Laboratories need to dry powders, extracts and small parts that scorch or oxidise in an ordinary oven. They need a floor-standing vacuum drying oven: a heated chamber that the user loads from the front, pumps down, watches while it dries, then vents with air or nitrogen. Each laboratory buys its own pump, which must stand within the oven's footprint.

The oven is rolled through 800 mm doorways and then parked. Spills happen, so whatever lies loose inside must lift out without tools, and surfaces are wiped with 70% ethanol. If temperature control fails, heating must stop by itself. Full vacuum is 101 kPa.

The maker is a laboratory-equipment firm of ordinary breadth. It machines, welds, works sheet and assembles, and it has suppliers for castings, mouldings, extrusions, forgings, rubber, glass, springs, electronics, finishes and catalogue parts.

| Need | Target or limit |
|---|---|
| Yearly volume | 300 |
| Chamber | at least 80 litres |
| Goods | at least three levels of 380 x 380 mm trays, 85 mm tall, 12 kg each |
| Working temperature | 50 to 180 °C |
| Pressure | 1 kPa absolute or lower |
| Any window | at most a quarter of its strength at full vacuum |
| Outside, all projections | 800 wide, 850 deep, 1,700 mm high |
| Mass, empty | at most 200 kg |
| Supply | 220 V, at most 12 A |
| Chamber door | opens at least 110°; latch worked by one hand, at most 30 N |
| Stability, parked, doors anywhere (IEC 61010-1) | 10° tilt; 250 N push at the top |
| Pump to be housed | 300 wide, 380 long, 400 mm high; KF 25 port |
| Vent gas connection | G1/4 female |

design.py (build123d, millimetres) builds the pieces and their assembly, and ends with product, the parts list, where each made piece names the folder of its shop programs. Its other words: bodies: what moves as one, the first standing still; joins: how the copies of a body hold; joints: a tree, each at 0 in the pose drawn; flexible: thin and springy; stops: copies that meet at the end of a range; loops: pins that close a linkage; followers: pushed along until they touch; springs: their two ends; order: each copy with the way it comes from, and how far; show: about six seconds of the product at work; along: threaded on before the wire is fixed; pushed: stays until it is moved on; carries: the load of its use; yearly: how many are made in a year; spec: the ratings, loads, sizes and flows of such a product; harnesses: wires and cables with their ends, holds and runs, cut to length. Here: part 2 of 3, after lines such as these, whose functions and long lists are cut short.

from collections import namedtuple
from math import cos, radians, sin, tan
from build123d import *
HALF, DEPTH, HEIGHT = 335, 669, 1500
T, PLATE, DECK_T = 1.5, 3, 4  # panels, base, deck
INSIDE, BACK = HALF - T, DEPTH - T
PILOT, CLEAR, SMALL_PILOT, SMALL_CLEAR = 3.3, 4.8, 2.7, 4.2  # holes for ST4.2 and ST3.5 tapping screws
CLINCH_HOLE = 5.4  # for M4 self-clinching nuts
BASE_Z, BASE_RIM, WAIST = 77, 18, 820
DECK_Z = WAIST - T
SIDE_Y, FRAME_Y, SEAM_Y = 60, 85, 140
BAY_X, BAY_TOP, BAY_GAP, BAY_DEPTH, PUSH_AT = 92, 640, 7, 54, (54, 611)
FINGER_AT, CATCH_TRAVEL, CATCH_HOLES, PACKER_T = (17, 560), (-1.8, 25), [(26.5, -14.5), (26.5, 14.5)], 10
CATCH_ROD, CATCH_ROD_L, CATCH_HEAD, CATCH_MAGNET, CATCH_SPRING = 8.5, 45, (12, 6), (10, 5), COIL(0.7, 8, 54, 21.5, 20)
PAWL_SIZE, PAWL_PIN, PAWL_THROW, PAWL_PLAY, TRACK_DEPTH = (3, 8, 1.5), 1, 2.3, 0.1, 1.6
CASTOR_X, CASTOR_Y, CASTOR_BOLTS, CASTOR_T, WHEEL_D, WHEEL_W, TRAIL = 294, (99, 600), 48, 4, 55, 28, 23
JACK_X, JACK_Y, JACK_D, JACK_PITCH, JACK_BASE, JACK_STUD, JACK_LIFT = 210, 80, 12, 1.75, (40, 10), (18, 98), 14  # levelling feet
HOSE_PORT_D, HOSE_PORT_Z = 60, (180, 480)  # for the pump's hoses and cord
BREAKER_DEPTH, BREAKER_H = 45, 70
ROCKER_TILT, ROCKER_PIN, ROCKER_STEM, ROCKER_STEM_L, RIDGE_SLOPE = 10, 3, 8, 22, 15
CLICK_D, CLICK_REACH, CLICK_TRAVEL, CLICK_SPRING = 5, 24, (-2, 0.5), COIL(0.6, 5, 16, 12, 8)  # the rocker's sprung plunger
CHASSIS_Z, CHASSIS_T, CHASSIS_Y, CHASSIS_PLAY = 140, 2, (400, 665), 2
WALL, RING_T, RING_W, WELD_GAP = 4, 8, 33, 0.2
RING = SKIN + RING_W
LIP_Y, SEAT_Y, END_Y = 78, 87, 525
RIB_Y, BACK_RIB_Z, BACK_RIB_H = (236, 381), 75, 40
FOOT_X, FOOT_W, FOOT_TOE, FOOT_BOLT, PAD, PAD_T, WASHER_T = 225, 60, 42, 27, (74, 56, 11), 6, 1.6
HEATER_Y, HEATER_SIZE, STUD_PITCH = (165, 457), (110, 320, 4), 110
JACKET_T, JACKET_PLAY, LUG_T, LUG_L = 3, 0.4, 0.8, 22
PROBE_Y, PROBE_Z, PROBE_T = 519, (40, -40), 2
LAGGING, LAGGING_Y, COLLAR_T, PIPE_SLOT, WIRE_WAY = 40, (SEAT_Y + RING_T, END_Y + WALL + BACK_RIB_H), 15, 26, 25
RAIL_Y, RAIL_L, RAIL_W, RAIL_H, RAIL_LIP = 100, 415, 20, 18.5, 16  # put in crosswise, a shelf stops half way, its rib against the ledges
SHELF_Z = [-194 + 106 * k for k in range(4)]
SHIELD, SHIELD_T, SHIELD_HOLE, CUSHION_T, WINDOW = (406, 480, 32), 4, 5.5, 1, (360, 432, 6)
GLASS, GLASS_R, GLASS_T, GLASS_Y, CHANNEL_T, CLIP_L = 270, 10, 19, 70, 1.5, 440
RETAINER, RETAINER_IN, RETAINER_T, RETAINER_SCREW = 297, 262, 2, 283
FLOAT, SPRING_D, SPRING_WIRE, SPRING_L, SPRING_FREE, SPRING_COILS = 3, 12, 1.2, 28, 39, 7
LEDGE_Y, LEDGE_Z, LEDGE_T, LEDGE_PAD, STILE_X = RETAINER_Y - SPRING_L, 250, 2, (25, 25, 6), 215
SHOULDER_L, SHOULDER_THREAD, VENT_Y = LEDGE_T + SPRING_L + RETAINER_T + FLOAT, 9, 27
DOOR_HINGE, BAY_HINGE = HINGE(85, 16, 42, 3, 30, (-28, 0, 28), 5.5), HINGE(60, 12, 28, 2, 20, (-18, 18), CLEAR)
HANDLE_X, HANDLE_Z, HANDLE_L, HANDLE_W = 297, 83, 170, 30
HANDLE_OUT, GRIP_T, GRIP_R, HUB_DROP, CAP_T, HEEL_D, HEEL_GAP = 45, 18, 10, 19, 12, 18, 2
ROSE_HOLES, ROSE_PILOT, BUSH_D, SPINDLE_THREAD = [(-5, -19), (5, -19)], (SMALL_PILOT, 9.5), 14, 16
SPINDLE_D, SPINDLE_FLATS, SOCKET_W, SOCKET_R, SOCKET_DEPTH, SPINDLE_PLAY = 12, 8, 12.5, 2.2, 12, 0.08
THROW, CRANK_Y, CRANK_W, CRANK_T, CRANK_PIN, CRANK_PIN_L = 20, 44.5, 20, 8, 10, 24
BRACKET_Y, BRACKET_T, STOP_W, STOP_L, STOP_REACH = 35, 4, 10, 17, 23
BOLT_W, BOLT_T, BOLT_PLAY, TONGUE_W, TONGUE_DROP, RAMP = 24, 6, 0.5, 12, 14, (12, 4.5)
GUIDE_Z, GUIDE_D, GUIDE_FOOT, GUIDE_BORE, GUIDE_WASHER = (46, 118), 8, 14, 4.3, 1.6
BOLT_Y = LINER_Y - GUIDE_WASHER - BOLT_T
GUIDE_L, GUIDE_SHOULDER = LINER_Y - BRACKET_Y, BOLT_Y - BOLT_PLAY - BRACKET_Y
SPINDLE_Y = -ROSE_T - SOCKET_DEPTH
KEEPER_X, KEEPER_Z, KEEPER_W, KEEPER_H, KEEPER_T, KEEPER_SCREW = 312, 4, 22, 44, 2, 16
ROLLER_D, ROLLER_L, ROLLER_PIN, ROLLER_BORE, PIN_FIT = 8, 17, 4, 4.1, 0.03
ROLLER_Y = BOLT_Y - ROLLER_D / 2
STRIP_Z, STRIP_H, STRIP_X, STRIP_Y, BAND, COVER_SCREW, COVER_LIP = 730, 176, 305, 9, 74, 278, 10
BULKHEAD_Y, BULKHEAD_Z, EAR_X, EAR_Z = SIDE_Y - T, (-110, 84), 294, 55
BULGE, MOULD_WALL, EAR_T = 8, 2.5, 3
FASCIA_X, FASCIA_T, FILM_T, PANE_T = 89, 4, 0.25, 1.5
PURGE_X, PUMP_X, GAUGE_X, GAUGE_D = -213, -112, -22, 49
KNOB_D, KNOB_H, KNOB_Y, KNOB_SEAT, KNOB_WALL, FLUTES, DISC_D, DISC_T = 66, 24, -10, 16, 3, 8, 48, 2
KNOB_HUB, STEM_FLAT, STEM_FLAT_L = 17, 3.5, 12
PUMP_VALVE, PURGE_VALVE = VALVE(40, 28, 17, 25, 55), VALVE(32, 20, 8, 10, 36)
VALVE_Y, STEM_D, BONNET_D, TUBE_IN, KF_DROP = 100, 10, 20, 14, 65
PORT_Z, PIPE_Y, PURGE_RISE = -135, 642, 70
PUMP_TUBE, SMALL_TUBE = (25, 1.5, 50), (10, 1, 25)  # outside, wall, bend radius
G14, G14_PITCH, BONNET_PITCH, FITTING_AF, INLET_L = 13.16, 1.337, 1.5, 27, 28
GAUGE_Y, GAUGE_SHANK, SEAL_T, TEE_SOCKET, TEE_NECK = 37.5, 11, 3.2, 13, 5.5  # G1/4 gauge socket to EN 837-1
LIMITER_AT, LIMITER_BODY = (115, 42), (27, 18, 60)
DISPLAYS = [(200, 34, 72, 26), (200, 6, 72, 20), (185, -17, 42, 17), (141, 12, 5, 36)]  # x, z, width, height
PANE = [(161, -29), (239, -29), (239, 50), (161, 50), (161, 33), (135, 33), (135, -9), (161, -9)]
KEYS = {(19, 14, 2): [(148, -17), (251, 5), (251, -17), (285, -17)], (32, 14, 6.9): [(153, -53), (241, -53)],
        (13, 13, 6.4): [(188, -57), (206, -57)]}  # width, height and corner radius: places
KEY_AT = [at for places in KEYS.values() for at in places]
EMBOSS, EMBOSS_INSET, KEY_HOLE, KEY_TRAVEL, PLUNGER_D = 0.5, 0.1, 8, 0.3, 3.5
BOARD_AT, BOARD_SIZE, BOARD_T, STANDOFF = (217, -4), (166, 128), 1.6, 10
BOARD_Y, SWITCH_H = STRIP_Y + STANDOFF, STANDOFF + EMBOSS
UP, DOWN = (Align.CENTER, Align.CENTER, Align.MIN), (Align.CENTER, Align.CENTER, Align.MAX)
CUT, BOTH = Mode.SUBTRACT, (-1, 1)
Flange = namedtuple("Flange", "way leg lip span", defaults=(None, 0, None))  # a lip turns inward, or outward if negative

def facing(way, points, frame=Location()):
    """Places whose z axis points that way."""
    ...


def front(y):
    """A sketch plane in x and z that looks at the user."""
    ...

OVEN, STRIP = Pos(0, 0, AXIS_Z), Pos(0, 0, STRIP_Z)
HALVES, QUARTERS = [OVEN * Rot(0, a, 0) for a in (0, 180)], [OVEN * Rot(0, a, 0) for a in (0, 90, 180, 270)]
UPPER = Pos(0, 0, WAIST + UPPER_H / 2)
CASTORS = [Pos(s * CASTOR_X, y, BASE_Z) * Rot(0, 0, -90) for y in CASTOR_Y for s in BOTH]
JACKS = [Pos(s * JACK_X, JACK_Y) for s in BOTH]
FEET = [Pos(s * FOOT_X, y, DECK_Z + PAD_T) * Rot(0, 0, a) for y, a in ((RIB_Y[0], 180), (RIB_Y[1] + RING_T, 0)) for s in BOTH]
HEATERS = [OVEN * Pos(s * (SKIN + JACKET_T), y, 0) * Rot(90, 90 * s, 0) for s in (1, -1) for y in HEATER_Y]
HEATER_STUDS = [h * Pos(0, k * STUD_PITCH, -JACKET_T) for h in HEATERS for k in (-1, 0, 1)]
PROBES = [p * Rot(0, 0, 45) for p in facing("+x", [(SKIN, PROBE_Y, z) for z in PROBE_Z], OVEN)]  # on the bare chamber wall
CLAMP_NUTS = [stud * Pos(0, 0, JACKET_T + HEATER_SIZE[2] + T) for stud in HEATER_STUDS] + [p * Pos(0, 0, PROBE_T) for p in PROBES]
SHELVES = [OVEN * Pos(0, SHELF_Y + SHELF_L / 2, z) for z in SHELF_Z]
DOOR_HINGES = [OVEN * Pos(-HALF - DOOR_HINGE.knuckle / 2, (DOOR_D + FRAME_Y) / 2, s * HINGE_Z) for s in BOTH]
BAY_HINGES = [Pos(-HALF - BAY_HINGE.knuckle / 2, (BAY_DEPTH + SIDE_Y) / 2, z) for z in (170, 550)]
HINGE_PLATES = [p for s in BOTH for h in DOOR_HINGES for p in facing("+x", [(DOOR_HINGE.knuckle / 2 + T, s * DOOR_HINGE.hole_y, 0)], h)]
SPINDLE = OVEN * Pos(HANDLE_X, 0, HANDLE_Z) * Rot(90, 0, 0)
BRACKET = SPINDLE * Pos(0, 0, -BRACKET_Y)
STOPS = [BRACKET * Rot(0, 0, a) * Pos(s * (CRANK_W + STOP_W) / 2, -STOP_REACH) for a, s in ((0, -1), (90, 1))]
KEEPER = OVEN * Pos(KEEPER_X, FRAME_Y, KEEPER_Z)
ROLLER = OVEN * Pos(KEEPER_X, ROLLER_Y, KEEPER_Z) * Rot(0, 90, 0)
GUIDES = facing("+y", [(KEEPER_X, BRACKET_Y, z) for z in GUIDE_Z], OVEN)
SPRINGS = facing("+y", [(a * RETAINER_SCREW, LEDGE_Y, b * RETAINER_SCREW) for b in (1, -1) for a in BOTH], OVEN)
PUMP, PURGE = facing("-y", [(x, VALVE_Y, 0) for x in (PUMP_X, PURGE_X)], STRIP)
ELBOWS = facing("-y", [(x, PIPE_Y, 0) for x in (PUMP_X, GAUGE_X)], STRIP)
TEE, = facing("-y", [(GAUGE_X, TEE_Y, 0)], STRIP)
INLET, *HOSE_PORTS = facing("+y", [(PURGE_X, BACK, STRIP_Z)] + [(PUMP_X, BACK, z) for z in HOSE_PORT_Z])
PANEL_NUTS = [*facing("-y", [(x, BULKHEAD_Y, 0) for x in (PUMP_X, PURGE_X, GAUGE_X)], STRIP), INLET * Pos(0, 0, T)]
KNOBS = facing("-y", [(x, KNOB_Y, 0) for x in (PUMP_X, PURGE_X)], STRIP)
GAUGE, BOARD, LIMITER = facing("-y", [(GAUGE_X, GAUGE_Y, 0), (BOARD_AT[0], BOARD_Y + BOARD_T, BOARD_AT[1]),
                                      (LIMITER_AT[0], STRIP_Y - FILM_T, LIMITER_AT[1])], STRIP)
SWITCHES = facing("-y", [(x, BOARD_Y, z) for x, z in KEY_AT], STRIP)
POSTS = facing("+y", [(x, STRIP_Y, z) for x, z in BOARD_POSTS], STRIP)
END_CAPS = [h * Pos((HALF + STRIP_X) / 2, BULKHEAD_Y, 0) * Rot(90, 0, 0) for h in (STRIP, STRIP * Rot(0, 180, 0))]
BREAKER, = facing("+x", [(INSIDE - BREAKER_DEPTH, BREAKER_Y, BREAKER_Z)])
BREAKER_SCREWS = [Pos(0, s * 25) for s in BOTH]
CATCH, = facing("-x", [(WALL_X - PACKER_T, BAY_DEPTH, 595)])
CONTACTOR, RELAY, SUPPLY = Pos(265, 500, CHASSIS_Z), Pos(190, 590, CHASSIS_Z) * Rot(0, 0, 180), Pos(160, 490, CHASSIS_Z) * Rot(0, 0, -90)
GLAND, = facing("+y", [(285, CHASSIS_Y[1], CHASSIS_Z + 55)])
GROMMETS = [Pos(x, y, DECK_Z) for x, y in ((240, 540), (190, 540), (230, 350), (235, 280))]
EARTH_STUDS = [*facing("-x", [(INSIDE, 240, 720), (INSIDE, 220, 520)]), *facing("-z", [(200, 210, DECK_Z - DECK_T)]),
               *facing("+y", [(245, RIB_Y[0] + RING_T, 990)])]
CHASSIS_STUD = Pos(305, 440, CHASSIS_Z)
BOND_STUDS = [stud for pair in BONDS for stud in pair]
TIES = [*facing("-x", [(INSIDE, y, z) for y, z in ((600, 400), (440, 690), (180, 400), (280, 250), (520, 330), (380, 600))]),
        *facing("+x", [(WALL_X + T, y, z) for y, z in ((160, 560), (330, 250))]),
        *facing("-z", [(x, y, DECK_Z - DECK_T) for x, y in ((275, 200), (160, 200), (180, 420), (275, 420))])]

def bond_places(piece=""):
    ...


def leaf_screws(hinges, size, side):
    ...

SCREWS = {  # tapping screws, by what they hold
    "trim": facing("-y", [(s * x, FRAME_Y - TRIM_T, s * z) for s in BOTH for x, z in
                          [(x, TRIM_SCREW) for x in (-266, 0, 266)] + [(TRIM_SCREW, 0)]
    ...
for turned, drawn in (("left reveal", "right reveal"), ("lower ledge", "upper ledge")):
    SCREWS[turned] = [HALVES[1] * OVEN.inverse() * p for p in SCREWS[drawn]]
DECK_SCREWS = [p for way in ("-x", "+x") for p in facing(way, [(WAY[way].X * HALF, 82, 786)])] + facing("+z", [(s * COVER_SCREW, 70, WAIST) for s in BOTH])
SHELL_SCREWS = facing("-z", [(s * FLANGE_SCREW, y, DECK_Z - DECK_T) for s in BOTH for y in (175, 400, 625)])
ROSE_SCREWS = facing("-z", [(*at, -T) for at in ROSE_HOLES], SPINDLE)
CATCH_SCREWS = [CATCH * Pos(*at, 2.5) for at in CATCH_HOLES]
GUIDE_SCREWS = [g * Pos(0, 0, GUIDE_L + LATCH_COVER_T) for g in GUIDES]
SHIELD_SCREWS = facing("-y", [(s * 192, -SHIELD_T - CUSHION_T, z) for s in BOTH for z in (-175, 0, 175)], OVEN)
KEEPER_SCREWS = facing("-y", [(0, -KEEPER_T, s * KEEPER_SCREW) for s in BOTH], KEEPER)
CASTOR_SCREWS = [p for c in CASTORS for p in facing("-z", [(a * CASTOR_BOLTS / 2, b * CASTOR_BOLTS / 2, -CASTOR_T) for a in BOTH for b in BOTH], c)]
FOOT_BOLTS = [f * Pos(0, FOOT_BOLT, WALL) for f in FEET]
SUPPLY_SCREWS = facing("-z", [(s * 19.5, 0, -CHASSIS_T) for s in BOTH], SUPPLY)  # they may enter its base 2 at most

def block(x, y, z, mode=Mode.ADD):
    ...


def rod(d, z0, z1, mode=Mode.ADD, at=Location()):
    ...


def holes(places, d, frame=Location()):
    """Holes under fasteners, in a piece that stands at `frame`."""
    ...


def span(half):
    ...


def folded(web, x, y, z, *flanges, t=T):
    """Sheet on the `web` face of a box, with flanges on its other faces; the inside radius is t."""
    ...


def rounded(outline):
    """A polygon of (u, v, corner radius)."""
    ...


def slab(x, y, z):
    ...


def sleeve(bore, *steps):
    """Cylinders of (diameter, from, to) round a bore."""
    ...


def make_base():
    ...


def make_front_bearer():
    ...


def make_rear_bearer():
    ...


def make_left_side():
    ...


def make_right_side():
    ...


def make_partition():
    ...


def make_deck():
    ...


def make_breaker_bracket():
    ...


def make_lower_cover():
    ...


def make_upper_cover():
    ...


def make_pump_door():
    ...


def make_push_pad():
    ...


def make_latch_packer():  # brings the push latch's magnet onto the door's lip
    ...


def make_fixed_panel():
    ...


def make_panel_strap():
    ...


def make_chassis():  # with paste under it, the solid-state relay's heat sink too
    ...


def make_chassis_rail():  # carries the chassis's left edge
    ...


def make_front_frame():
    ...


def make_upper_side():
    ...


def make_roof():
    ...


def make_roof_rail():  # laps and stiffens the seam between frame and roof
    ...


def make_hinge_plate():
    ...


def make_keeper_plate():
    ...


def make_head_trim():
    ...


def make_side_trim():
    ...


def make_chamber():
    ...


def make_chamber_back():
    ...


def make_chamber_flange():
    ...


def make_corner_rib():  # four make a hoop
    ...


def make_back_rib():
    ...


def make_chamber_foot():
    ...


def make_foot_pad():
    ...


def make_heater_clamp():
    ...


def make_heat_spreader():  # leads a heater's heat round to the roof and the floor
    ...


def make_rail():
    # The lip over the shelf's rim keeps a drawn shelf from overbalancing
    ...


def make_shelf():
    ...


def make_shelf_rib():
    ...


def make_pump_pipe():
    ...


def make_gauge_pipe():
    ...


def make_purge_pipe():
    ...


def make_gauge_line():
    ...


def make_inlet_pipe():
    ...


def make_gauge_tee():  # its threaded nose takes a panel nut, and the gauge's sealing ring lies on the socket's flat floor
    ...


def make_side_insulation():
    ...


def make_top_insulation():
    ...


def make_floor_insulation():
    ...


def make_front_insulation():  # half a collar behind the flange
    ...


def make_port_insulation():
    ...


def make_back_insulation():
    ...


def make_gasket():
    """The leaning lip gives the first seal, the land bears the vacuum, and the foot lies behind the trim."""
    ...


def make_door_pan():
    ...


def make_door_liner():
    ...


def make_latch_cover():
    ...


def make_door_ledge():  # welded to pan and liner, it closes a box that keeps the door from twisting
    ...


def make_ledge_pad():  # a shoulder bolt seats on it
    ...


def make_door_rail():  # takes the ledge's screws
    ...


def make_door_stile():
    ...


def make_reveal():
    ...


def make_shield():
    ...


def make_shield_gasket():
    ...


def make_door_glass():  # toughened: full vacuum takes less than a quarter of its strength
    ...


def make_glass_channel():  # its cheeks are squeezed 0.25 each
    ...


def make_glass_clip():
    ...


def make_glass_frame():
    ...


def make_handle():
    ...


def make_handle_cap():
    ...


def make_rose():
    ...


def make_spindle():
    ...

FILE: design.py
def make_spindle_bracket():
    with BuildPart() as bracket:
        add(folded("-z", (-28, INSIDE - HANDLE_X), span(50), (0, BRACKET_Y - T), Flange("-x"), Flange("+x", 30), t=BRACKET_T))
        Hole(BUSH_D / 2)
        holes(GUIDES, 4, BRACKET)
        with BuildSketch():  # for the rose's screws
            SlotCenterPoint((0, ROSE_HOLES[1][1]), ROSE_HOLES[1], 7.5)
        extrude(amount=BRACKET_T, mode=CUT)
    return bracket.part


def make_stop_block():
    return slab(span(STOP_W / 2), span(STOP_W / 2), (-STOP_L, 0))


def make_crank():
    with BuildPart() as crank:
        with BuildSketch():
            Circle(12)
            RectangleRounded(CRANK_W, THROW + CRANK_W / 2, 1.5, align=(Align.CENTER, Align.MAX))
            with Locations((0, -THROW)):
                Circle((CRANK_PIN - PIN_FIT) / 2, mode=CUT)
        extrude(amount=-CRANK_T)
        with BuildSketch():
            Circle(SPINDLE_D / 2 + 0.1)
            Rectangle(SPINDLE_FLATS + 0.2, 2 * SPINDLE_D, mode=Mode.INTERSECT)
        extrude(amount=-CRANK_T, mode=CUT)
    return crank.part


def make_latch_bolt():  # latched, the crank stands at dead centre
    tip, yoke, pin = KEEPER_Z - TONGUE_DROP, HANDLE_Z - THROW, HANDLE_X - KEEPER_X
    with BuildPart() as bolt:
        block(span(TONGUE_W / 2), (tip, yoke), (-BOLT_T, 0))
        block(span(BOLT_W / 2), (KEEPER_Z + 12, GUIDE_Z[1] + 12), (-BOLT_T, 0))
        block((pin - 13, pin + THROW + 13), (yoke - 13, yoke + 13), (-BOLT_T, 0))
        with BuildSketch():
            with Locations((pin + THROW / 2, yoke)):
                SlotCenterToCenter(THROW + 2, CRANK_PIN + BOLT_PLAY)
            with Locations([(0, z - THROW / 2) for z in GUIDE_Z]):
                SlotCenterToCenter(THROW + 1, GUIDE_D + BOLT_PLAY, rotation=90)
        extrude(amount=-BOLT_T, mode=CUT)
        with BuildSketch(Plane.YZ):  # the ramp draws the door in
            Polygon((tip, 0), (tip, -RAMP[1]), (tip + RAMP[0], 0), align=None)
        extrude(amount=BOLT_W, both=True, mode=CUT)
    return bolt.part


def make_bolt_guide():
    return sleeve(GUIDE_BORE, (GUIDE_FOOT, 0, GUIDE_SHOULDER), (GUIDE_D, 0, GUIDE_L))


def make_keeper():
    with BuildPart() as keeper:
        add(folded("+y", span(KEEPER_W / 2), (ROLLER_Y - 6 - FRAME_Y, 0), span(KEEPER_H / 2), Flange("-x", span=span(8)), Flange("+x", span=span(8)),
                   t=KEEPER_T))
        fillet(keeper.edges().filter_by(Axis.X).group_by(Axis.Y)[0], 5)
        with BuildSketch(front(0)):  # slots set it to the door
            with GridLocations(1, 2 * KEEPER_SCREW, 1, 2):
                SlotCenterToCenter(2, CLEAR, rotation=90)
        extrude(amount=KEEPER_T, mode=CUT)
        holes([ROLLER], ROLLER_PIN - PIN_FIT, KEEPER)
    return keeper.part


def make_roller():
    return sleeve(ROLLER_BORE, (ROLLER_D, *span(ROLLER_L / 2)))


# Control strip
def make_bulkhead():
    with BuildPart() as plate:
        block(span(STRIP_X), (BULKHEAD_Y, SIDE_Y), BULKHEAD_Z)
        with BuildSketch(front(SIDE_Y)):
            with Locations((188, 0)):
                RectangleRounded(184, 136, 8)
        extrude(amount=T, mode=CUT)
        holes(facing("-y", [(x, SIDE_Y, 0) for x in (PUMP_X, PURGE_X, GAUGE_X)]), BONNET_D + 0.5)
        holes(SCREWS["bulkhead"] + SCREWS["end caps"], CLEAR, STRIP)
        holes(SCREWS["strip"], PILOT, STRIP)
        holes(bond_places("Bulkhead"), 4, STRIP)
    return plate.part


def controller_openings():
    with BuildSketch() as openings:
        Polygon(*PANE, align=None)
        offset(amount=0.3)
        with Locations(LIMITER_AT):
            Rectangle(LIMITER_BODY[0] + 0.2, LIMITER_BODY[1] + 0.2)
        with Locations(KEY_AT):
            Circle(KEY_HOLE / 2)
    return openings.sketch


def make_strip_panel():
    with BuildPart() as panel:
        add(folded("-y", span(STRIP_X), (STRIP_Y, BULKHEAD_Y), (-STRIP_H / 2, DECK_Z - STRIP_Z), Flange("+z", 32),
                   Flange("-z", lip=BULKHEAD_Z[0] + STRIP_H / 2)))
        with BuildSketch(front(STRIP_Y)):
            add(controller_openings())
            add(valve_openings())
        extrude(amount=-T, mode=CUT)
        holes(POSTS, 4.2, STRIP)
        holes(bond_places("Strip panel"), 4, STRIP)
        holes(SCREWS["strip"], CLEAR, STRIP)
        holes(SCREWS["strip cover"], PILOT, STRIP)
    return panel.part


def valve_openings():
    with BuildSketch() as openings:
        with Locations((PUMP_X, 0), (PURGE_X, 0)):
            Circle(STEM_D / 2 + 1)
        with Locations((GAUGE_X, 0)):
            Circle(GAUGE_D / 2 + 0.5)
    return openings.sketch


def make_valve_fascia():
    with BuildPart() as fascia:
        block((-STRIP_X, FASCIA_X), (STRIP_Y - FASCIA_T, STRIP_Y), span(BAND + 2))
        with BuildSketch(front(STRIP_Y)):
            add(valve_openings())
        extrude(amount=FASCIA_T, mode=CUT)
    return fascia.part


def key_pillows(z, inset):
    with BuildPart() as pillows:
        for (w, h, r), places in KEYS.items():
            for place in places:
                for rise in (0, EMBOSS):
                    with BuildSketch(Plane((*place, z + rise))):
                        RectangleRounded(w - 2 * (inset + rise), h - 2 * (inset + rise), r - inset - rise)
                loft()
    return pillows.part


def overlay_windows():
    with BuildSketch() as windows:
        for x, z, w, h in [*DISPLAYS, (*LIMITER_AT, LIMITER_BODY[0] + 2, LIMITER_BODY[1] + 2)]:
            with Locations((x, z)):
                RectangleRounded(w, h, 1.2)
    return windows.sketch


def make_overlay():
    """The keys are embossed in the unbroken film, and the pane is bonded behind its windows, so that spills run off."""
    with BuildPart() as film:
        block((FASCIA_X + 1, STRIP_X - 0.5), span(BAND + 1.5), (0, FILM_T))
        add(key_pillows(FILM_T, 0))
        add(key_pillows(0, EMBOSS_INSET), mode=CUT)
        extrude(overlay_windows(), FILM_T, mode=CUT)
    return film.part


def make_display_pane():
    with BuildPart() as pane:
        with BuildSketch(front(STRIP_Y)):
            Polygon(*PANE, align=None)
        extrude(amount=-PANE_T)
    return pane.part


def make_sill():
    return slab(span(STRIP_X), (STRIP_Y - 6, STRIP_Y), (-STRIP_H / 2, -BAND - 2))


def make_strip_cover():
    with BuildPart() as cover:
        add(folded("+z", span(HALF - 3), (2, SIDE_Y), (BAND, WAIST - STRIP_Z), Flange("-y", span=span(STRIP_X))))
        add(folded("-z", span(HALF - 3), (SIDE_Y, FRAME_Y), (DECK_Z - STRIP_Z, DECK_Z + COVER_LIP - STRIP_Z), Flange("+y")))
        holes(SCREWS["strip cover"] + DECK_SCREWS, CLEAR, STRIP)
    return cover.part


def end_cap_form(inset):
    with BuildPart() as form:
        with BuildSketch():
            RectangleRounded(HALF - STRIP_X - 2 * inset, STRIP_H - 2 * inset, 3.5 - inset / 2)
        extrude(amount=BULKHEAD_Y + BULGE, taper=1)
        with BuildSketch(Plane.YZ):
            with BuildLine():
                bow = ThreePointArc((-STRIP_H / 2, BULKHEAD_Y - inset), (0, BULKHEAD_Y + BULGE - inset - 0.5), (STRIP_H / 2, BULKHEAD_Y - inset))
                Polyline(bow @ 1, (STRIP_H / 2 + 1, -1), (-STRIP_H / 2 - 1, -1), bow @ 0)
            make_face()
        extrude(amount=HALF - STRIP_X, both=True, mode=Mode.INTERSECT)
        fillet(form.faces().sort_by(Axis.Z)[-1].edges(), 2 - inset / 2)
    return form.part


def make_end_cap():
    ear = EAR_X - (HALF + STRIP_X) / 2
    with BuildPart() as cap:
        add(end_cap_form(0))
        with BuildSketch():  # screwed ears
            with Locations([(ear + 3, s * EAR_Z) for s in BOTH]):
                RectangleRounded(24, 20, 3)
        extrude(amount=EAR_T, taper=1)
        add(end_cap_form(MOULD_WALL), mode=CUT)
        holes([Pos(ear, s * EAR_Z) for s in BOTH], CLEAR)
    return cap.part


def knob_form(inset):
    r, height = KNOB_D / 2 - inset, KNOB_H - inset
    draft = height * tan(radians(1))
    with BuildPart() as form:
        Cone(r, r - draft, height, align=UP)
        chamfer(form.edges().sort_by(Axis.Z)[-1], 2 - inset / 3)
        with PolarLocations(KNOB_D / 2 + 6, FLUTES, 180 / FLUTES):
            Cone(9 + inset, 9 + inset + draft, height, align=UP, mode=CUT)
    return form.part


def make_knob():
    with BuildPart() as knob:
        add(knob_form(0))
        add(knob_form(KNOB_WALL), mode=CUT)
        for angle in (-5, 0, 5):  # fine grooves on each lobe
            with Locations((0, 0, 2)), PolarLocations(KNOB_D / 2 + 0.1, FLUTES, angle):
                Cone(0.6, 1.1, KNOB_H, align=UP, mode=CUT)
        boss = Plane.XY.offset(KNOB_SEAT - STEM_FLAT_L)  # takes the hub
        with BuildSketch(boss):
            RegularPolygon(KNOB_HUB / 2 + KNOB_WALL, 6, major_radius=False)
        extrude(amount=STEM_FLAT_L + 2 * KNOB_WALL, taper=-1)
        with BuildSketch(boss):
            RegularPolygon(KNOB_HUB / 2 + 0.2, 6, major_radius=False)
        extrude(amount=STEM_FLAT_L, taper=0.6, mode=CUT)
        with Locations((0, 0, KNOB_SEAT + KNOB_WALL)):
            Cone(8, 8.2, 6, align=UP, mode=CUT)
        rod(DISC_D + 0.4, KNOB_H - 1, KNOB_H, CUT)
        Hole(4.5 / 2)
    return knob.part


def make_knob_hub():  # its bore takes the stem's flat
    with BuildPart() as hub:
        add(make_hexagon(KNOB_HUB, STEM_FLAT_L, STEM_D + 0.1))
        block(span(STEM_D / 2), (STEM_FLAT + 0.05, STEM_D / 2 + 1), (0, STEM_FLAT_L))
    return hub.part


def make_knob_cap():
    with BuildPart() as cap:
        rod(DISC_D, 0, DISC_T)
        holes([Pos(6 - DISC_D / 2, 0)], 5)  # index dot
    return cap.part


def make_board():
    with BuildPart() as board:
        Box(*BOARD_SIZE, BOARD_T, align=UP)
        holes([p * Pos(0, 0, STANDOFF) for p in POSTS], 3.2, BOARD)
    return board.part


# Bought parts
def make_screw(d, length, head, height, socket=False):
    with BuildPart() as screw:
        rod(head, 0, height)
        fillet(screw.edges().sort_by(Axis.Z)[-1], 0.4 if socket else 0.6 * height)
        rod(d, -length, 0)
        with BuildSketch(Plane.XY.offset(height)):
            if socket:
                RegularPolygon(0.4 * d, 6, major_radius=False)
            else:
                Rectangle(d, d / 5)
                Rectangle(d / 5, d)
        extrude(amount=-height / 2, mode=CUT)
    return screw.part


def make_hexagon(flats, height, bore=0, *shank):
    with BuildPart() as part:
        with BuildSketch():
            RegularPolygon(flats / 2, 6, major_radius=False)
        extrude(amount=height)
        for step in shank:
            rod(*step)
        if bore:
            Hole(bore / 2)
    return part.part


def make_hinge_leaf(size, side):
    r, pitch = size.knuckle / 2, size.length / 4
    with BuildPart() as leaf:
        block((r - size.t, r), (0, side * size.leaf), span(size.length / 2))
        rod(size.knuckle, *span(size.length / 2))
        for k in (-1, 1) if side > 0 else (-2, 0):
            block(span(r), span(r + 0.3), (k * pitch - 0.05, (k + 1) * pitch + 0.05), CUT)
        if side > 0:
            rod(r, *span(size.length / 2 + 2))
        else:
            Hole(r / 2 + 0.05)
        holes(leaf_screws([Location()], size, side), size.hole)
    return leaf.part


def make_castor_plate():
    with BuildPart() as plate:
        with BuildSketch():
            RectangleRounded(62, 62, 5)
            with GridLocations(CASTOR_BOLTS, CASTOR_BOLTS, 2, 2):
                Circle(3.3, mode=CUT)
        extrude(amount=-CASTOR_T)
        add(sleeve(0, (42, -9, -CASTOR_T), (12, -20, -CASTOR_T), (18, -20, -18.1)))
    return plate.part


AXLE = Pos(-TRAIL, 0, WHEEL_D / 2 - BASE_Z) * Rot(90, 0, 0)


def make_castor_fork():
    with BuildPart() as fork:
        with BuildSketch(Plane.XZ):
            add(rounded([(22, -14, 0), (-36, -14, 3), (-TRAIL - 10, AXLE.position.Z - 10, 8), (9 - TRAIL, AXLE.position.Z - 10, 8)]))
        extrude(amount=WHEEL_W / 2 + CASTOR_T, both=True)
        block(span(60), span(WHEEL_W / 2 + 0.1), (-BASE_Z, -14 - CASTOR_T), CUT)
        rod(43, -14, -9.05)
        rod(12.2, -19, 0, CUT)
        rod(10, *span(WHEEL_W / 2 + CASTOR_T), at=AXLE)
    return fork.part


def make_castor_wheel():
    with BuildPart() as wheel:
        rod(WHEEL_D, *span(WHEEL_W / 2))
        fillet(wheel.edges().filter_by(GeomType.CIRCLE), 3)
        Hole(5.1)
    return wheel.part


def make_levelling_foot():
    with BuildPart() as foot:
        rod(JACK_BASE[0], 0, JACK_BASE[1])
        chamfer(foot.edges().sort_by(Axis.Z)[-1], 4)
        add(Pos(0, 0, JACK_BASE[1]) * make_hexagon(18, JACK_STUD[0] - JACK_BASE[1]))
        rod(JACK_D, *JACK_STUD)
    return foot.part


def compression_end(size):
    return Pos(0, 0, size.reach - 16) * make_hexagon(size.tube + 11, 16, 0, (size.tube + 7, 16 - size.reach, 0))


def make_elbow(size):
    ports = [Location(), Rot(-90, 0, 0)]
    with BuildPart() as elbow:
        Box(*[size.tube + 8] * 3)
        for port in ports:
            add(port * compression_end(size))
        Sphere(size.tube / 2, mode=CUT)
        for port in ports:
            rod(size.tube - 2, 0, size.reach, CUT, port)
            rod(size.tube, size.reach - TUBE_IN, size.reach, CUT, port)
    return elbow.part


def make_pump_hose():  # drawn without its corrugations
    d, wall, _ = PUMP_TUBE
    start, end = PUMP_VALVE.reach - TUBE_IN, PIPE_Y - VALVE_Y - PUMP_VALVE.reach + TUBE_IN
    return sleeve(d - 2 * wall, (d, start, end), (d + 6, start + 40, end - 40))


def make_purge_port():
    with BuildPart() as port:
        add(Pos(0, 0, -8) * make_hexagon(FITTING_AF, 8, 0, (BONNET_D, 0, 20), (17, 8 - INLET_L, 0)))
        add(Pos(0, 0, -INLET_L) * make_hexagon(21, 16))
        Hole(PURGE_VALVE.bore / 2)
        rod(G14, -2, 12, CUT)
        rod(SMALL_TUBE[0], -INLET_L, TUBE_IN - INLET_L, CUT)
    return port.part


def make_valve_body(size, side, *tube_ports):
    """Angle ball valve: z along the stem, one port behind and one at the side."""
    wall = VALVE_Y - SIDE_Y
    with BuildPart() as body:
        Box(size.body, size.body, size.body)
        add(sleeve(0, (28, 0, wall), (BONNET_D, wall, wall + 10)))
        for port in tube_ports:
            add(port * compression_end(size))
            rod(size.tube, size.reach - TUBE_IN, size.reach, CUT, port)
        if size is PUMP_VALVE:  # KF 25 flange for the pump's hose
            with BuildSketch(Plane.XY):
                Polygon((0, 0), (0, 2.5 - KF_DROP), (13.1, 2.5 - KF_DROP), (13.1, -KF_DROP), (20, -KF_DROP), (20, 3 - KF_DROP),
                        (14, 3 + 6 * tan(radians(15)) - KF_DROP), (14, 0), align=None)
            revolve(axis=Axis.Y)
            rod(24, 35, KF_DROP, CUT, side)
        Sphere(size.ball / 2 + 0.05, mode=CUT)
        rod(STEM_D + 0.1, 0, VALVE_Y, CUT)
        rod(size.bore, -KF_DROP, 0, CUT)
        rod(size.bore, 0, KF_DROP, CUT, side)
    return body.part


def make_valve_ball(size, side):
    end = VALVE_Y - KNOB_Y + KNOB_SEAT
    with BuildPart() as ball:
        Sphere(size.ball / 2)
        rod(STEM_D, 0, end)
        rod(size.bore, -size.ball, size.bore / 2 + 1, CUT)
        rod(size.bore - 0.2, 0, size.ball, CUT, side)
        block(span(STEM_D), (STEM_FLAT, STEM_D), (end - STEM_FLAT_L, end), CUT)
        rod(4, end - 12, end, CUT)
    return ball.part


def make_gauge_case():
    with BuildPart() as case:
        add(make_hexagon(14, 8, 0, (G14, 1 - GAUGE_SHANK, 0), (11, -GAUGE_SHANK, 0), (5, -GAUGE_SHANK - 2, 0), (GAUGE_D - 2, 8, 30),
                         (GAUGE_D, 29.5, 35.5)))
        fillet(case.edges().sort_by(Axis.Z)[-1], 1.5)
        rod(GAUGE_D - 7, 31.5, 36, CUT)
        rod(2.5, -GAUGE_SHANK - 2, 0, CUT)
    return case.part


def make_gauge_dial():
    with BuildPart() as dial:
        with BuildSketch(Plane.XY.offset(31.5)):
            Circle(GAUGE_D / 2 - 3.6)
            with PolarLocations(17.5, 21, -45, 270, endpoint=True):
                Rectangle(3.5, 0.6, mode=CUT)
        extrude(amount=0.5)
    return dial.part


def make_gauge_pointer():
    with BuildPart() as pointer:
        with BuildSketch(Plane.XY.offset(32.1)):
            Circle(2.5)
            Polygon((-1.2, -7), (1.2, -7), (0.3, 18), (-0.3, 18), align=None, rotation=-135)
        extrude(amount=0.5)
    return pointer.part


def make_heater():
    with BuildPart() as heater:
        Box(*HEATER_SIZE, align=UP)
        block(span(16), (-HEATER_SIZE[1] / 2, 18 - HEATER_SIZE[1] / 2), (0, 22))  # ceramic terminal
        holes([Pos(0, k * STUD_PITCH) for k in (-1, 0, 1)], 8)
    return heater.part


def make_thermocouple():
    with BuildPart() as lug:
        rod(12, 0, PROBE_T)
        block(span(2.5), (-LUG_L, 0), (0, PROBE_T))
        block(span(2.5), (-LUG_L, -10), (0, 6))
        Hole(7 / 2)
    return lug.part


def make_limiter():
    w, h, depth = LIMITER_BODY
    with BuildPart() as limiter:
        Box(w + 4, h + 4, 3, align=UP)
        Box(w, h, depth, align=DOWN)
        with BuildSketch(Plane.YZ):  # snap barbs
            Polygon((-h / 2 - 0.6, -T - FILM_T), (-h / 2, -8), (h / 2, -8), (h / 2 + 0.6, -T - FILM_T), align=None)
        extrude(amount=5, both=True)
        with Locations((0, 0, 3)), GridLocations(7.5, 1, 3, 1):
            Box(6, 14, 3, mode=CUT)
        with Locations((0, 0, -4)), GridLocations(7.5, 1, 3, 1):  # thumbwheels
            Cylinder(7.5, 4, rotation=(0, 90, 0))
    return limiter.part


ROCKER_Z = BREAKER_DEPTH - 7
ROCKER_AXIS, CLICK_AXIS = Pos(0, 0, ROCKER_Z) * Rot(0, 90, 0), Pos(0, 0, ROCKER_Z) * Rot(180 - ROCKER_TILT, 0, 0)


def make_breaker():
    tilt, slope = radians(ROCKER_TILT), radians(RIDGE_SLOPE)
    wall = ROCKER_STEM_L * sin(tilt) + ROCKER_STEM / 2 * cos(tilt)  # stops the rocker's stem each way
    crest = ROCKER_Z - (CLICK_REACH * cos(tilt + slope) + CLICK_D / 2) / cos(slope)
    floor = crest - wall * tan(slope)
    with BuildPart() as case:
        Box(36, BREAKER_H, BREAKER_DEPTH - 0.3, align=UP)
        block(span(9.1), span(14), (ROCKER_Z - 8, BREAKER_DEPTH), CUT)
        with BuildSketch(Plane.YZ):
            Polygon((-wall, ROCKER_Z), (-wall, floor), (0, crest), (wall, floor), (wall, ROCKER_Z), align=None)
        extrude(amount=ROCKER_STEM / 2 + 0.5, both=True, mode=CUT)
        rod(ROCKER_PIN + 0.1, *span(12.5), CUT, ROCKER_AXIS)
        for screw in BREAKER_SCREWS:
            rod(4, 0, 9, CUT, screw)
    return case.part


def make_breaker_rocker():
    with BuildPart() as rocker:
        with BuildSketch(Plane.YZ.shift_origin((0, 0, ROCKER_Z))):
            Polygon((-12, -2), (12, -2), (12, 2), (0, 3), (-12, 6.5), align=None)
        extrude(amount=9, both=True)
        rod(ROCKER_PIN, *span(12), at=ROCKER_AXIS)  # pivots and stem
        with Locations(CLICK_AXIS):
            Box(ROCKER_STEM, ROCKER_STEM, ROCKER_STEM_L, align=UP)
        rod(CLICK_D + 0.2, 0, ROCKER_STEM_L, CUT, CLICK_AXIS)
    return rocker.part


def make_breaker_plunger():
    with BuildPart() as plunger:
        rod(CLICK_D, CLICK_SPRING.fitted, CLICK_REACH)
        with Locations((0, 0, CLICK_REACH)):
            Sphere(CLICK_D / 2)
    return plunger.part


def make_coil(size):
    return sleeve(size.outer - 2 * size.wire, (size.outer, 0, size.fitted))


def make_din_rail():  # 35 x 7.5 top-hat rail
    with BuildPart() as rail:
        block(span(48), span(13.5), (0, 7.5))
        block(span(48), span(17.5), (6.5, 7.5))
        block(span(48), span(12.5), (1, 7.5), CUT)
        holes(SCREWS["electrics"], CLEAR, CONTACTOR)
    return rail.part


def make_rail_unit(width, length, shoulder, height):
    with BuildPart() as case:
        block(span(width / 2), span(length / 2), (2, shoulder))
        block(span(width / 2), span(17.5), (shoulder, height))
        block(span(width), span(16), (0, 7.5), CUT)
        block(span(width), span(17.5), (6.5, 7.5), CUT)
    return case.part


def make_relay():
    with BuildPart() as relay:
        Box(60, 45, 23, align=UP)
        for s in BOTH:
            block((s * 18.5, s * 30), span(5), (3, 23), CUT)
        holes(SCREWS["electrics"], 4.5, RELAY)
    return relay.part


def make_supply():
    with BuildPart() as supply:
        Box(62.5, 51, 28, align=UP)
        block((17, 32), span(26), (20, 28), CUT)
        for screw in SUPPLY_SCREWS:
            rod(3, 0, -CHASSIS_T - 4, CUT, SUPPLY.inverse() * screw)
    return supply.part


CATCH_AXIS, PAWL = Pos(0, 0, 8) * Rot(0, 90, 0), Pos(12, 0, 11)
# The pawl's way round the heart cam: from its seat through one push to fully out, and through the next push back
TRACK = [(0, 0), (-0.6, 0), (CATCH_TRAVEL[0], 1.3), (-1, 1.3), (0.5, PAWL_THROW), (3, PAWL_THROW), (9, 0), (CATCH_TRAVEL[1], 0),
         (6, 0), (3, -PAWL_THROW), (-0.6, -PAWL_THROW), (CATCH_TRAVEL[0], -1), (-1, -1), (0, 0)]


def make_catch():
    with BuildPart() as holder:
        block((2.5, 68.5), span(8), (0, 16))
        block((14.5, 38.5), span(20), (0, 2.5))
        rod(CATCH_ROD + 0.2, 0, CATCH_ROD_L + CATCH_SPRING.fitted, CUT, CATCH_AXIS)
        rod(CATCH_HEAD[0] + 0.4, 0, CATCH_HEAD[1] - CATCH_TRAVEL[0], CUT, CATCH_AXIS)
        with Locations(PAWL):
            Box(PAWL_SIZE[0] + PAWL_PLAY, PAWL_SIZE[1] + 2 * PAWL_THROW, PAWL_SIZE[2] + PAWL_PLAY, align=UP, mode=CUT)
        with BuildSketch():  # slots set the door's gap
            with Locations(CATCH_HOLES):
                SlotOverall(7, 4)
        extrude(amount=2.5, mode=CUT)
    return holder.part


def make_catch_plunger():
    with BuildPart() as plunger:
        add(CATCH_AXIS * sleeve(0, (CATCH_ROD, 0, CATCH_ROD_L), (CATCH_HEAD[0], 0, CATCH_HEAD[1])))
        rod(CATCH_MAGNET[0], 0, CATCH_MAGNET[1], CUT, CATCH_AXIS)
        block((CATCH_HEAD[1], CATCH_ROD_L), span(CATCH_ROD), (PAWL.position.Z - PAWL_PLAY, 16), CUT)  # a flat under the pawl, against turning
        with BuildSketch(Plane(PAWL)):
            for a, b in zip(TRACK, TRACK[1:]):
                SlotCenterPoint((Vector(a) + Vector(b)) / 2, b, PAWL_PIN + 2 * PAWL_PLAY)
        extrude(amount=-TRACK_DEPTH, mode=CUT)
    return plunger.part


def make_catch_pawl():
    with BuildPart() as pawl:
        Box(*PAWL_SIZE, align=UP)
        rod(PAWL_PIN, PAWL_PLAY - TRACK_DEPTH, 0)
    return pawl.part


def make_tie_mount():
    with BuildPart() as mount:
        Box(20, 20, 1.5, align=UP)
        Box(8, 8, 5, align=UP)
        with PolarLocations(0, 2, 0, 180):
            block(span(2), span(4), (1.5, 3.5), CUT)
    return mount.part


if __name__ == "__main__":
    def copies(piece, places):
        return [place * piece for place in places]

    def lifted(places, z, over=False):
        return [place * Pos(0, 0, z) * Rot(180 * over, 0, 0) for place in places]

    DOWNWARD, UPWARD, REARWARD = Rot(90, 0, 0), Rot(-90, 0, 0), Rot(180, 0, 0)
    assembly = Compound(children=[
        Location() * make_base(),  # Base-1
        Pos(0, CASTOR_Y[0], BASE_Z + PLATE) * make_front_bearer(),  # Front bearer-1
        Pos(0, CASTOR_Y[1], BASE_Z + PLATE) * make_rear_bearer(),  # Rear bearer-1
        Location() * make_left_side(),  # Left side-1
        Location() * make_right_side(),  # Right side-1
        Location() * make_partition(),  # Partition-1
        Location() * make_deck(),  # Deck-1
        BREAKER * make_breaker_bracket(),  # Breaker bracket-1
        Location() * make_lower_cover(),  # Lower cover-1
        Location() * make_upper_cover(),  # Upper cover-1
        Location() * make_pump_door(),  # Pump door-1
        Pos(PUSH_AT[0], 0, PUSH_AT[1]) * make_push_pad(),  # Push pad-1
        CATCH * make_latch_packer(),  # Latch packer-1
        Location() * make_fixed_panel(),  # Fixed panel-1
        *copies(make_panel_strap(), [Pos(BAY_X + T, 0), Pos(INSIDE - T, 0)]),  # Panel strap
        Location() * make_chassis(),  # Chassis-1
        Location() * make_chassis_rail(),  # Chassis rail-1
        OVEN * make_front_frame(),  # Front frame-1
        *copies(make_upper_side(), [UPPER, UPPER * Rot(0, 180, 0)]),  # Upper side
        Pos(0, 0, HEIGHT) * make_roof(),  # Roof-1
        Pos(0, SEAM_Y, HEIGHT - T) * make_roof_rail(),  # Roof rail-1
        *copies(make_hinge_plate(), HINGE_PLATES),  # Hinge plate
        KEEPER * make_keeper_plate(),  # Keeper plate-1
        *copies(make_head_trim(), HALVES),  # Head trim
        *copies(make_side_trim(), HALVES),  # Side trim
        OVEN * make_chamber(),  # Chamber-1
        OVEN * make_chamber_back(),  # Chamber back-1
        OVEN * Pos(0, SEAT_Y) * make_chamber_flange(),  # Chamber flange-1
        *copies(make_corner_rib(), [q * Pos(0, y) for q in QUARTERS for y in RIB_Y]),  # Corner rib
        *copies(make_back_rib(), [OVEN * Pos(0, END_Y + WALL, s * BACK_RIB_Z) for s in BOTH]),  # Back rib
        *copies(make_chamber_foot(), FEET),  # Chamber foot
        *copies(make_foot_pad(), FEET),  # Foot pad
        *copies(make_heater_clamp(), lifted(HEATERS, HEATER_SIZE[2])),  # Heater clamp
        *copies(make_heat_spreader(), [h * Pos(0, y) for h in HALVES for y in HEATER_Y]),  # Heat spreader
        *copies(make_rail(), [OVEN * Pos(0, RAIL_Y + RAIL_L / 2, z) * Rot(0, 0, a) for a in (0, 180) for z in SHELF_Z]),  # Rail
        *copies(make_shelf(), SHELVES),  # Shelf
        *copies(make_shelf_rib(), SHELVES),  # Shelf rib
        STRIP * Pos(PUMP_X, 0) * make_pump_pipe(),  # Pump pipe-1
        STRIP * Pos(GAUGE_X, 0) * make_gauge_pipe(),  # Gauge pipe-1
        STRIP * Pos(0, VALVE_Y) * make_purge_pipe(),  # Purge pipe-1
        ELBOWS[1] * make_gauge_line(),  # Gauge line-1

        INLET * make_inlet_pipe(),  # Inlet pipe-1
        TEE * make_gauge_tee(),  # Gauge tee-1
        *copies(make_side_insulation(), [OVEN * Pos(s * (RING + LAGGING / 2), 0) for s in (1, -1)]),  # Side insulation
        OVEN * Pos(0, 0, RING) * make_top_insulation(),  # Top insulation-1
        Pos(0, 0, DECK_Z) * make_floor_insulation(),  # Floor insulation-1
        OVEN * front(LAGGING_Y[1]).location * make_back_insulation(),  # Back insulation-1
        OVEN * front(LAGGING_Y[1]).location * make_port_insulation(),  # Port insulation-1
        *copies(make_front_insulation(), [OVEN * Pos(0, LAGGING_Y[0] + COLLAR_T / 2) * Rot(0, 0, a) for a in (0, 180)]),  # Front insulation
        OVEN * front(SEAT_Y).location * make_gasket(),  # Gasket-1
        OVEN * make_door_pan(),  # Door pan-1
        OVEN * make_door_liner(),  # Door liner-1
        *copies(make_door_ledge(), HALVES),  # Door ledge
        *copies(make_ledge_pad(), lifted(SPRINGS, -LEDGE_T, True)),  # Ledge pad
        *copies(make_door_rail(), HALVES),  # Door rail
        *copies(make_door_stile(), HALVES),  # Door stile
        *copies(make_reveal(), HALVES),  # Reveal
        OVEN * front(-CUSHION_T).location * make_shield(),  # Shield-1
        OVEN * front(0).location * make_shield_gasket(),  # Shield gasket-1
        OVEN * front(GLASS_Y).location * make_door_glass(),  # Door glass-1
        *copies(make_glass_channel(), QUARTERS),  # Glass channel
        *copies(make_glass_clip(), QUARTERS),  # Glass clip
        OVEN * make_glass_frame(),  # Glass frame-1
        *copies(sleeve(SPRING_D - 2 * SPRING_WIRE, (SPRING_D, 0, SPRING_L)), SPRINGS),  # Glass spring
        SPINDLE * make_handle(),  # Handle-1
        SPINDLE * make_handle_cap(),  # Handle cap-1
        SPINDLE * make_rose(),  # Rose-1
        SPINDLE * Pos(0, 0, -SPINDLE_Y) * make_spindle(),  # Spindle-1
        BRACKET * make_spindle_bracket(),  # Spindle bracket-1
        *copies(make_stop_block(), STOPS),  # Stop block
        SPINDLE * Pos(0, 0, -CRANK_Y) * make_crank(),  # Crank-1
        OVEN * Pos(KEEPER_X, 0) * front(BOLT_Y).location * make_latch_bolt(),  # Latch bolt-1
        *copies(make_bolt_guide(), GUIDES),  # Bolt guide
        OVEN * make_latch_cover(),  # Latch cover-1
        KEEPER * make_keeper(),  # Keeper-1
        ROLLER * make_roller(),  # Roller-1
        STRIP * make_bulkhead(),  # Bulkhead-1
        STRIP * make_strip_panel(),  # Strip panel-1
        STRIP * make_valve_fascia(),  # Valve fascia-1
        STRIP * front(STRIP_Y).location * make_overlay(),  # Overlay-1
        STRIP * make_display_pane(),  # Display pane-1
        STRIP * make_sill(),  # Sill-1
        STRIP * make_strip_cover(),  # Strip cover-1
        *copies(make_end_cap(), END_CAPS),  # End cap
        *copies(make_knob(), KNOBS),  # Knob
        *copies(make_knob_hub(), lifted(KNOBS, KNOB_SEAT - STEM_FLAT_L)),  # Knob hub
        *copies(make_knob_cap(), lifted(KNOBS, KNOB_H - 1)),  # Knob cap
        BOARD * make_board(),  # Board-1
        *copies(slab(span(3), span(3), (0, 3.5)) - sleeve(0, (PLUNGER_D + 0.1, 2 - KEY_TRAVEL, 4)), SWITCHES),  # Tact switch
        *copies(sleeve(0, (PLUNGER_D, 2, SWITCH_H)), SWITCHES),  # Tact plunger
        PUMP * make_valve_body(PUMP_VALVE, DOWNWARD, REARWARD),  # Pump valve-1
        PUMP * make_valve_ball(PUMP_VALVE, DOWNWARD),  # Pump valve ball-1
        PURGE * make_valve_body(PURGE_VALVE, UPWARD, UPWARD, REARWARD),  # Purge valve-1
        PURGE * make_valve_ball(PURGE_VALVE, UPWARD),  # Purge valve ball-1
        ELBOWS[0] * make_elbow(PUMP_VALVE),  # Pump elbow-1
        ELBOWS[1] * make_elbow(PURGE_VALVE),  # Gauge elbow-1
        ELBOWS[0] * make_pump_hose(),  # Pump hose-1
        INLET * make_purge_port(),  # Purge port-1
        *copies(make_hexagon(FITTING_AF, 5, BONNET_D), PANEL_NUTS),  # Panel nut
        TEE * sleeve(5.4, (9.3, -TEE_SOCKET, SEAL_T - TEE_SOCKET)),  # Gauge seal-1
        GAUGE * make_gauge_case(),  # Gauge-1
        GAUGE * make_gauge_dial(),  # Gauge dial-1
        GAUGE * make_gauge_pointer(),  # Gauge pointer-1
        GAUGE * sleeve(0, (GAUGE_D - 7, 33.5, 35)),  # Gauge glass-1
        *copies(make_heater(), HEATERS),  # Heater
        *copies(make_thermocouple(), PROBES),  # Thermocouple
        LIMITER * make_limiter(),  # Overheat limiter-1
        BREAKER * make_breaker(),  # Breaker-1
        BREAKER * make_breaker_rocker(),  # Breaker rocker-1
        BREAKER * CLICK_AXIS * make_breaker_plunger(),  # Breaker plunger-1
        BREAKER * CLICK_AXIS * make_coil(CLICK_SPRING),  # Breaker spring-1
        CONTACTOR * make_din_rail(),  # DIN rail-1
        CONTACTOR * make_rail_unit(45, 58, 58, 80),  # Contactor-1
        *copies(make_rail_unit(8, 45, 25, 35), [CONTACTOR * Pos(s * 26.5, 0) for s in BOTH]),  # Rail stop
        RELAY * make_relay(),  # Solid state relay-1
        SUPPLY * make_supply(),  # Power supply-1
        GLAND * make_hexagon(25, 6, 8.4, (20, -9, 0), (23, 0, 27)),  # Cable gland-1
        GLAND * Pos(0, 0, -CHASSIS_T - 6) * make_hexagon(26, 6, 20),  # Gland nut-1
        *copies(sleeve(12, (24, 0, 3), (20, -DECK_T, 0), (24, -DECK_T - 3, -DECK_T)), GROMMETS),  # Grommet
        *copies(sleeve(HOSE_PORT_D - 8, (HOSE_PORT_D + 8, -3, 0), (HOSE_PORT_D, 0, T), (HOSE_PORT_D + 8, T, T + 3)), HOSE_PORTS),  # Hose grommet
        *copies(make_tie_mount(), TIES),  # Tie mount
        *copies(make_hinge_leaf(DOOR_HINGE, 1), DOOR_HINGES),  # Door hinge
        *copies(make_hinge_leaf(DOOR_HINGE, -1), DOOR_HINGES),  # Door hinge leaf
        *copies(make_hinge_leaf(BAY_HINGE, 1), BAY_HINGES),  # Bay hinge
        *copies(make_hinge_leaf(BAY_HINGE, -1), BAY_HINGES),  # Bay hinge leaf
        CATCH * make_catch(),  # Push latch-1
        CATCH * make_catch_plunger(),  # Push latch plunger-1
        CATCH * PAWL * make_catch_pawl(),  # Push latch pawl-1
        CATCH * CATCH_AXIS * sleeve(0, (CATCH_MAGNET[0], 0, CATCH_MAGNET[1])),  # Push latch magnet-1
        CATCH * CATCH_AXIS * Pos(0, 0, CATCH_ROD_L) * make_coil(CATCH_SPRING),  # Push latch spring-1
        *copies(make_castor_plate(), CASTORS),  # Castor plate
        *copies(make_castor_fork(), CASTORS),  # Castor fork
        *copies(make_castor_wheel(), [c * AXLE for c in CASTORS]),  # Castor wheel
        *copies(make_levelling_foot(), JACKS),  # Levelling foot
        *copies(make_hexagon(18, 6, JACK_D), lifted(JACKS, BASE_Z, True)),  # Lock nut
        BRACKET * sleeve(SPINDLE_D, (20, -1, 0), (BUSH_D + 0.04, 0, 8)),  # Spindle bush-1
        BRACKET * sleeve(SPINDLE_D, (18, -2, -1)),  # Shim ring-1
        BRACKET * sleeve(12.2, (25, BRACKET_Y - CRANK_Y, -2)),  # Disc springs-1
        SPINDLE * Pos(0, -THROW, 1 - CRANK_Y - CRANK_PIN_L) * sleeve(0, (CRANK_PIN, 0, CRANK_PIN_L)),  # Crank pin-1
        SPINDLE * Pos(0, 0, -CRANK_Y - CRANK_T - 1.2) * sleeve(5.3, (15, 0, 1.2)),  # Crank washer-1
        *copies(make_screw(5, 10, 8.5, 5, True), lifted([SPINDLE], -CRANK_Y - CRANK_T - 1.2, True)),  # Crank screw
        *copies(make_screw(5, 20, 8.5, 5, True), lifted([SPINDLE], HANDLE_OUT - CAP_T)),  # Handle screw
        ROLLER * Pos(0, 0, -KEEPER_W / 2) * sleeve(0, (ROLLER_PIN, 0, KEEPER_W)),  # Roller pin-1
        *copies(sleeve(8.4, (16, 0, GUIDE_WASHER)), lifted(GUIDES, GUIDE_L - GUIDE_WASHER)),  # Slide washer
        *copies(make_screw(4, 40, 8, 3.1), GUIDE_SCREWS),  # Guide screw
        *copies(make_screw(3.5, 9.5, 6.6, 2.9), ROSE_SCREWS),  # Rose screw
        *copies(make_screw(3.5, 19, 6.6, 2.9), CATCH_SCREWS),  # Catch screw
        *copies(make_hexagon(13, 5, 0, (8, -SHOULDER_L, 0), (6, -SHOULDER_L - SHOULDER_THREAD, 0)), lifted(SPRINGS, SPRING_L + RETAINER_T + FLOAT)),  # Shoulder bolt
        *copies(sleeve(4, (CLINCH_HOLE, -0.9, 0), (7.9, 0, 2)), lifted(SHIELD_SCREWS, -SHIELD_T - CUSHION_T - T, True)),  # Clinch nut
        *copies(make_screw(4, 10, 8, 3.1), SHIELD_SCREWS + lifted(KNOBS, KNOB_SEAT + KNOB_WALL)),  # Long screw
        *copies(make_screw(4, 8, 8, 3.1), KEEPER_SCREWS + lifted([BREAKER * p for p in BREAKER_SCREWS], -T, True) + DECK_SCREWS),  # Short screw
        *copies(make_screw(5, 10, 9.5, 3.7), [p for s in BOTH for p in leaf_screws(DOOR_HINGES, DOOR_HINGE, s)]),  # Hinge screw
        *copies(make_screw(3, 5, 5.6, 2.4), lifted(POSTS, STANDOFF + BOARD_T)),  # Small screw
        *copies(make_screw(3, 4, 5.6, 2.4), SUPPLY_SCREWS),  # Supply screw
        *copies(make_screw(4.2, 9.5, 8, 3.4), [p for places in SCREWS.values() for p in places]),  # Tapping screw
        *copies(make_screw(4.2, 13, 8, 3.4), SHELL_SCREWS),  # Shell screw
        *copies(sleeve(3, (4.2, 0, STANDOFF)), POSTS),  # Standoff
        *copies(make_hexagon(10, 4, 0, (6, -16, 0)), CASTOR_SCREWS),  # Castor bolt
        *copies(sleeve(8.4, (16, 0, WASHER_T)), FOOT_BOLTS),  # Foot washer
        *copies(make_hexagon(13, 5.3, 0, (8, -30, 0)), lifted(FOOT_BOLTS, WASHER_T)),  # Foot bolt
        *copies(make_hexagon(13, 8, 8, (17.9, 0, 1.2)), lifted(FOOT_BOLTS, -WALL - PAD_T - DECK_T, True)),  # Foot nut
        *copies(sleeve(0, (6.5, 0, 1), (5, 0, 16)), HEATER_STUDS + PROBES),  # Weld stud
        *copies(make_hexagon(8, 5, 5, (11.8, 0, 1)), CLAMP_NUTS),  # Clamp nut
        *copies(sleeve(0, (5.5, 0, 1), (4, 0, 10)), EARTH_STUDS),  # Earth stud
        CHASSIS_STUD * Pos(0, 0, -CHASSIS_T) * sleeve(0, (4, 0, 12)),  # Chassis earth stud-1
        *copies(sleeve(0, (4, 0, 12)), [p * Pos(0, 0, -DECK_T if s.on == "Deck-1" else -T) for s, p in zip(BOND_STUDS, bond_places())]),  # Bond stud
        *copies(make_hexagon(7, 4.6, 4, (10, 0, 0.8)), lifted(EARTH_STUDS, 1 + LUG_T) + lifted([CHASSIS_STUD, *bond_places()], LUG_T)),  # Earth nut
    ])


def named(piece, last, first=1):
    return [f"{piece}-{k}" for k in range(first, last + 1)]


def screws(*groups):
    owners = [group for group, places in SCREWS.items() for _ in places]
    return [f"Tapping screw-{k}" for k, group in enumerate(owners, 1) if group in groups]


def at(place, x=0, y=0, z=0):
    return [round(v, 3) for v in (place * Pos(x, y, z)).position]


def made(material, finish, *pieces):
    return {p: {"folder": p.lower().replace(" ", "_"), "material": material, "finish": finish} for p in pieces}


def unit(name, material, finish, grams, *threads):
    """A bought part; threads are (male, d, pitch, from, to)."""
    return {"bought": name, "material": material, "finish": finish, "grams": grams,
            "threads": [dict(zip(("male", "d", "pitch", "from", "to"), t)) for t in threads]}


def sprung(coil):
    """The steel spring inside a bought unit."""
    rate = 81500 * coil.wire ** 4 / (8 * (coil.outer - coil.wire) ** 3 * coil.turns)
    return f"its compression spring: wire {coil.wire}, outer {coil.outer}, free length {coil.free}, {coil.turns} active coils, {rate:.3g} N/mm"


def joined(how, to, *pieces):
    return [[p, to, how] for p in pieces]
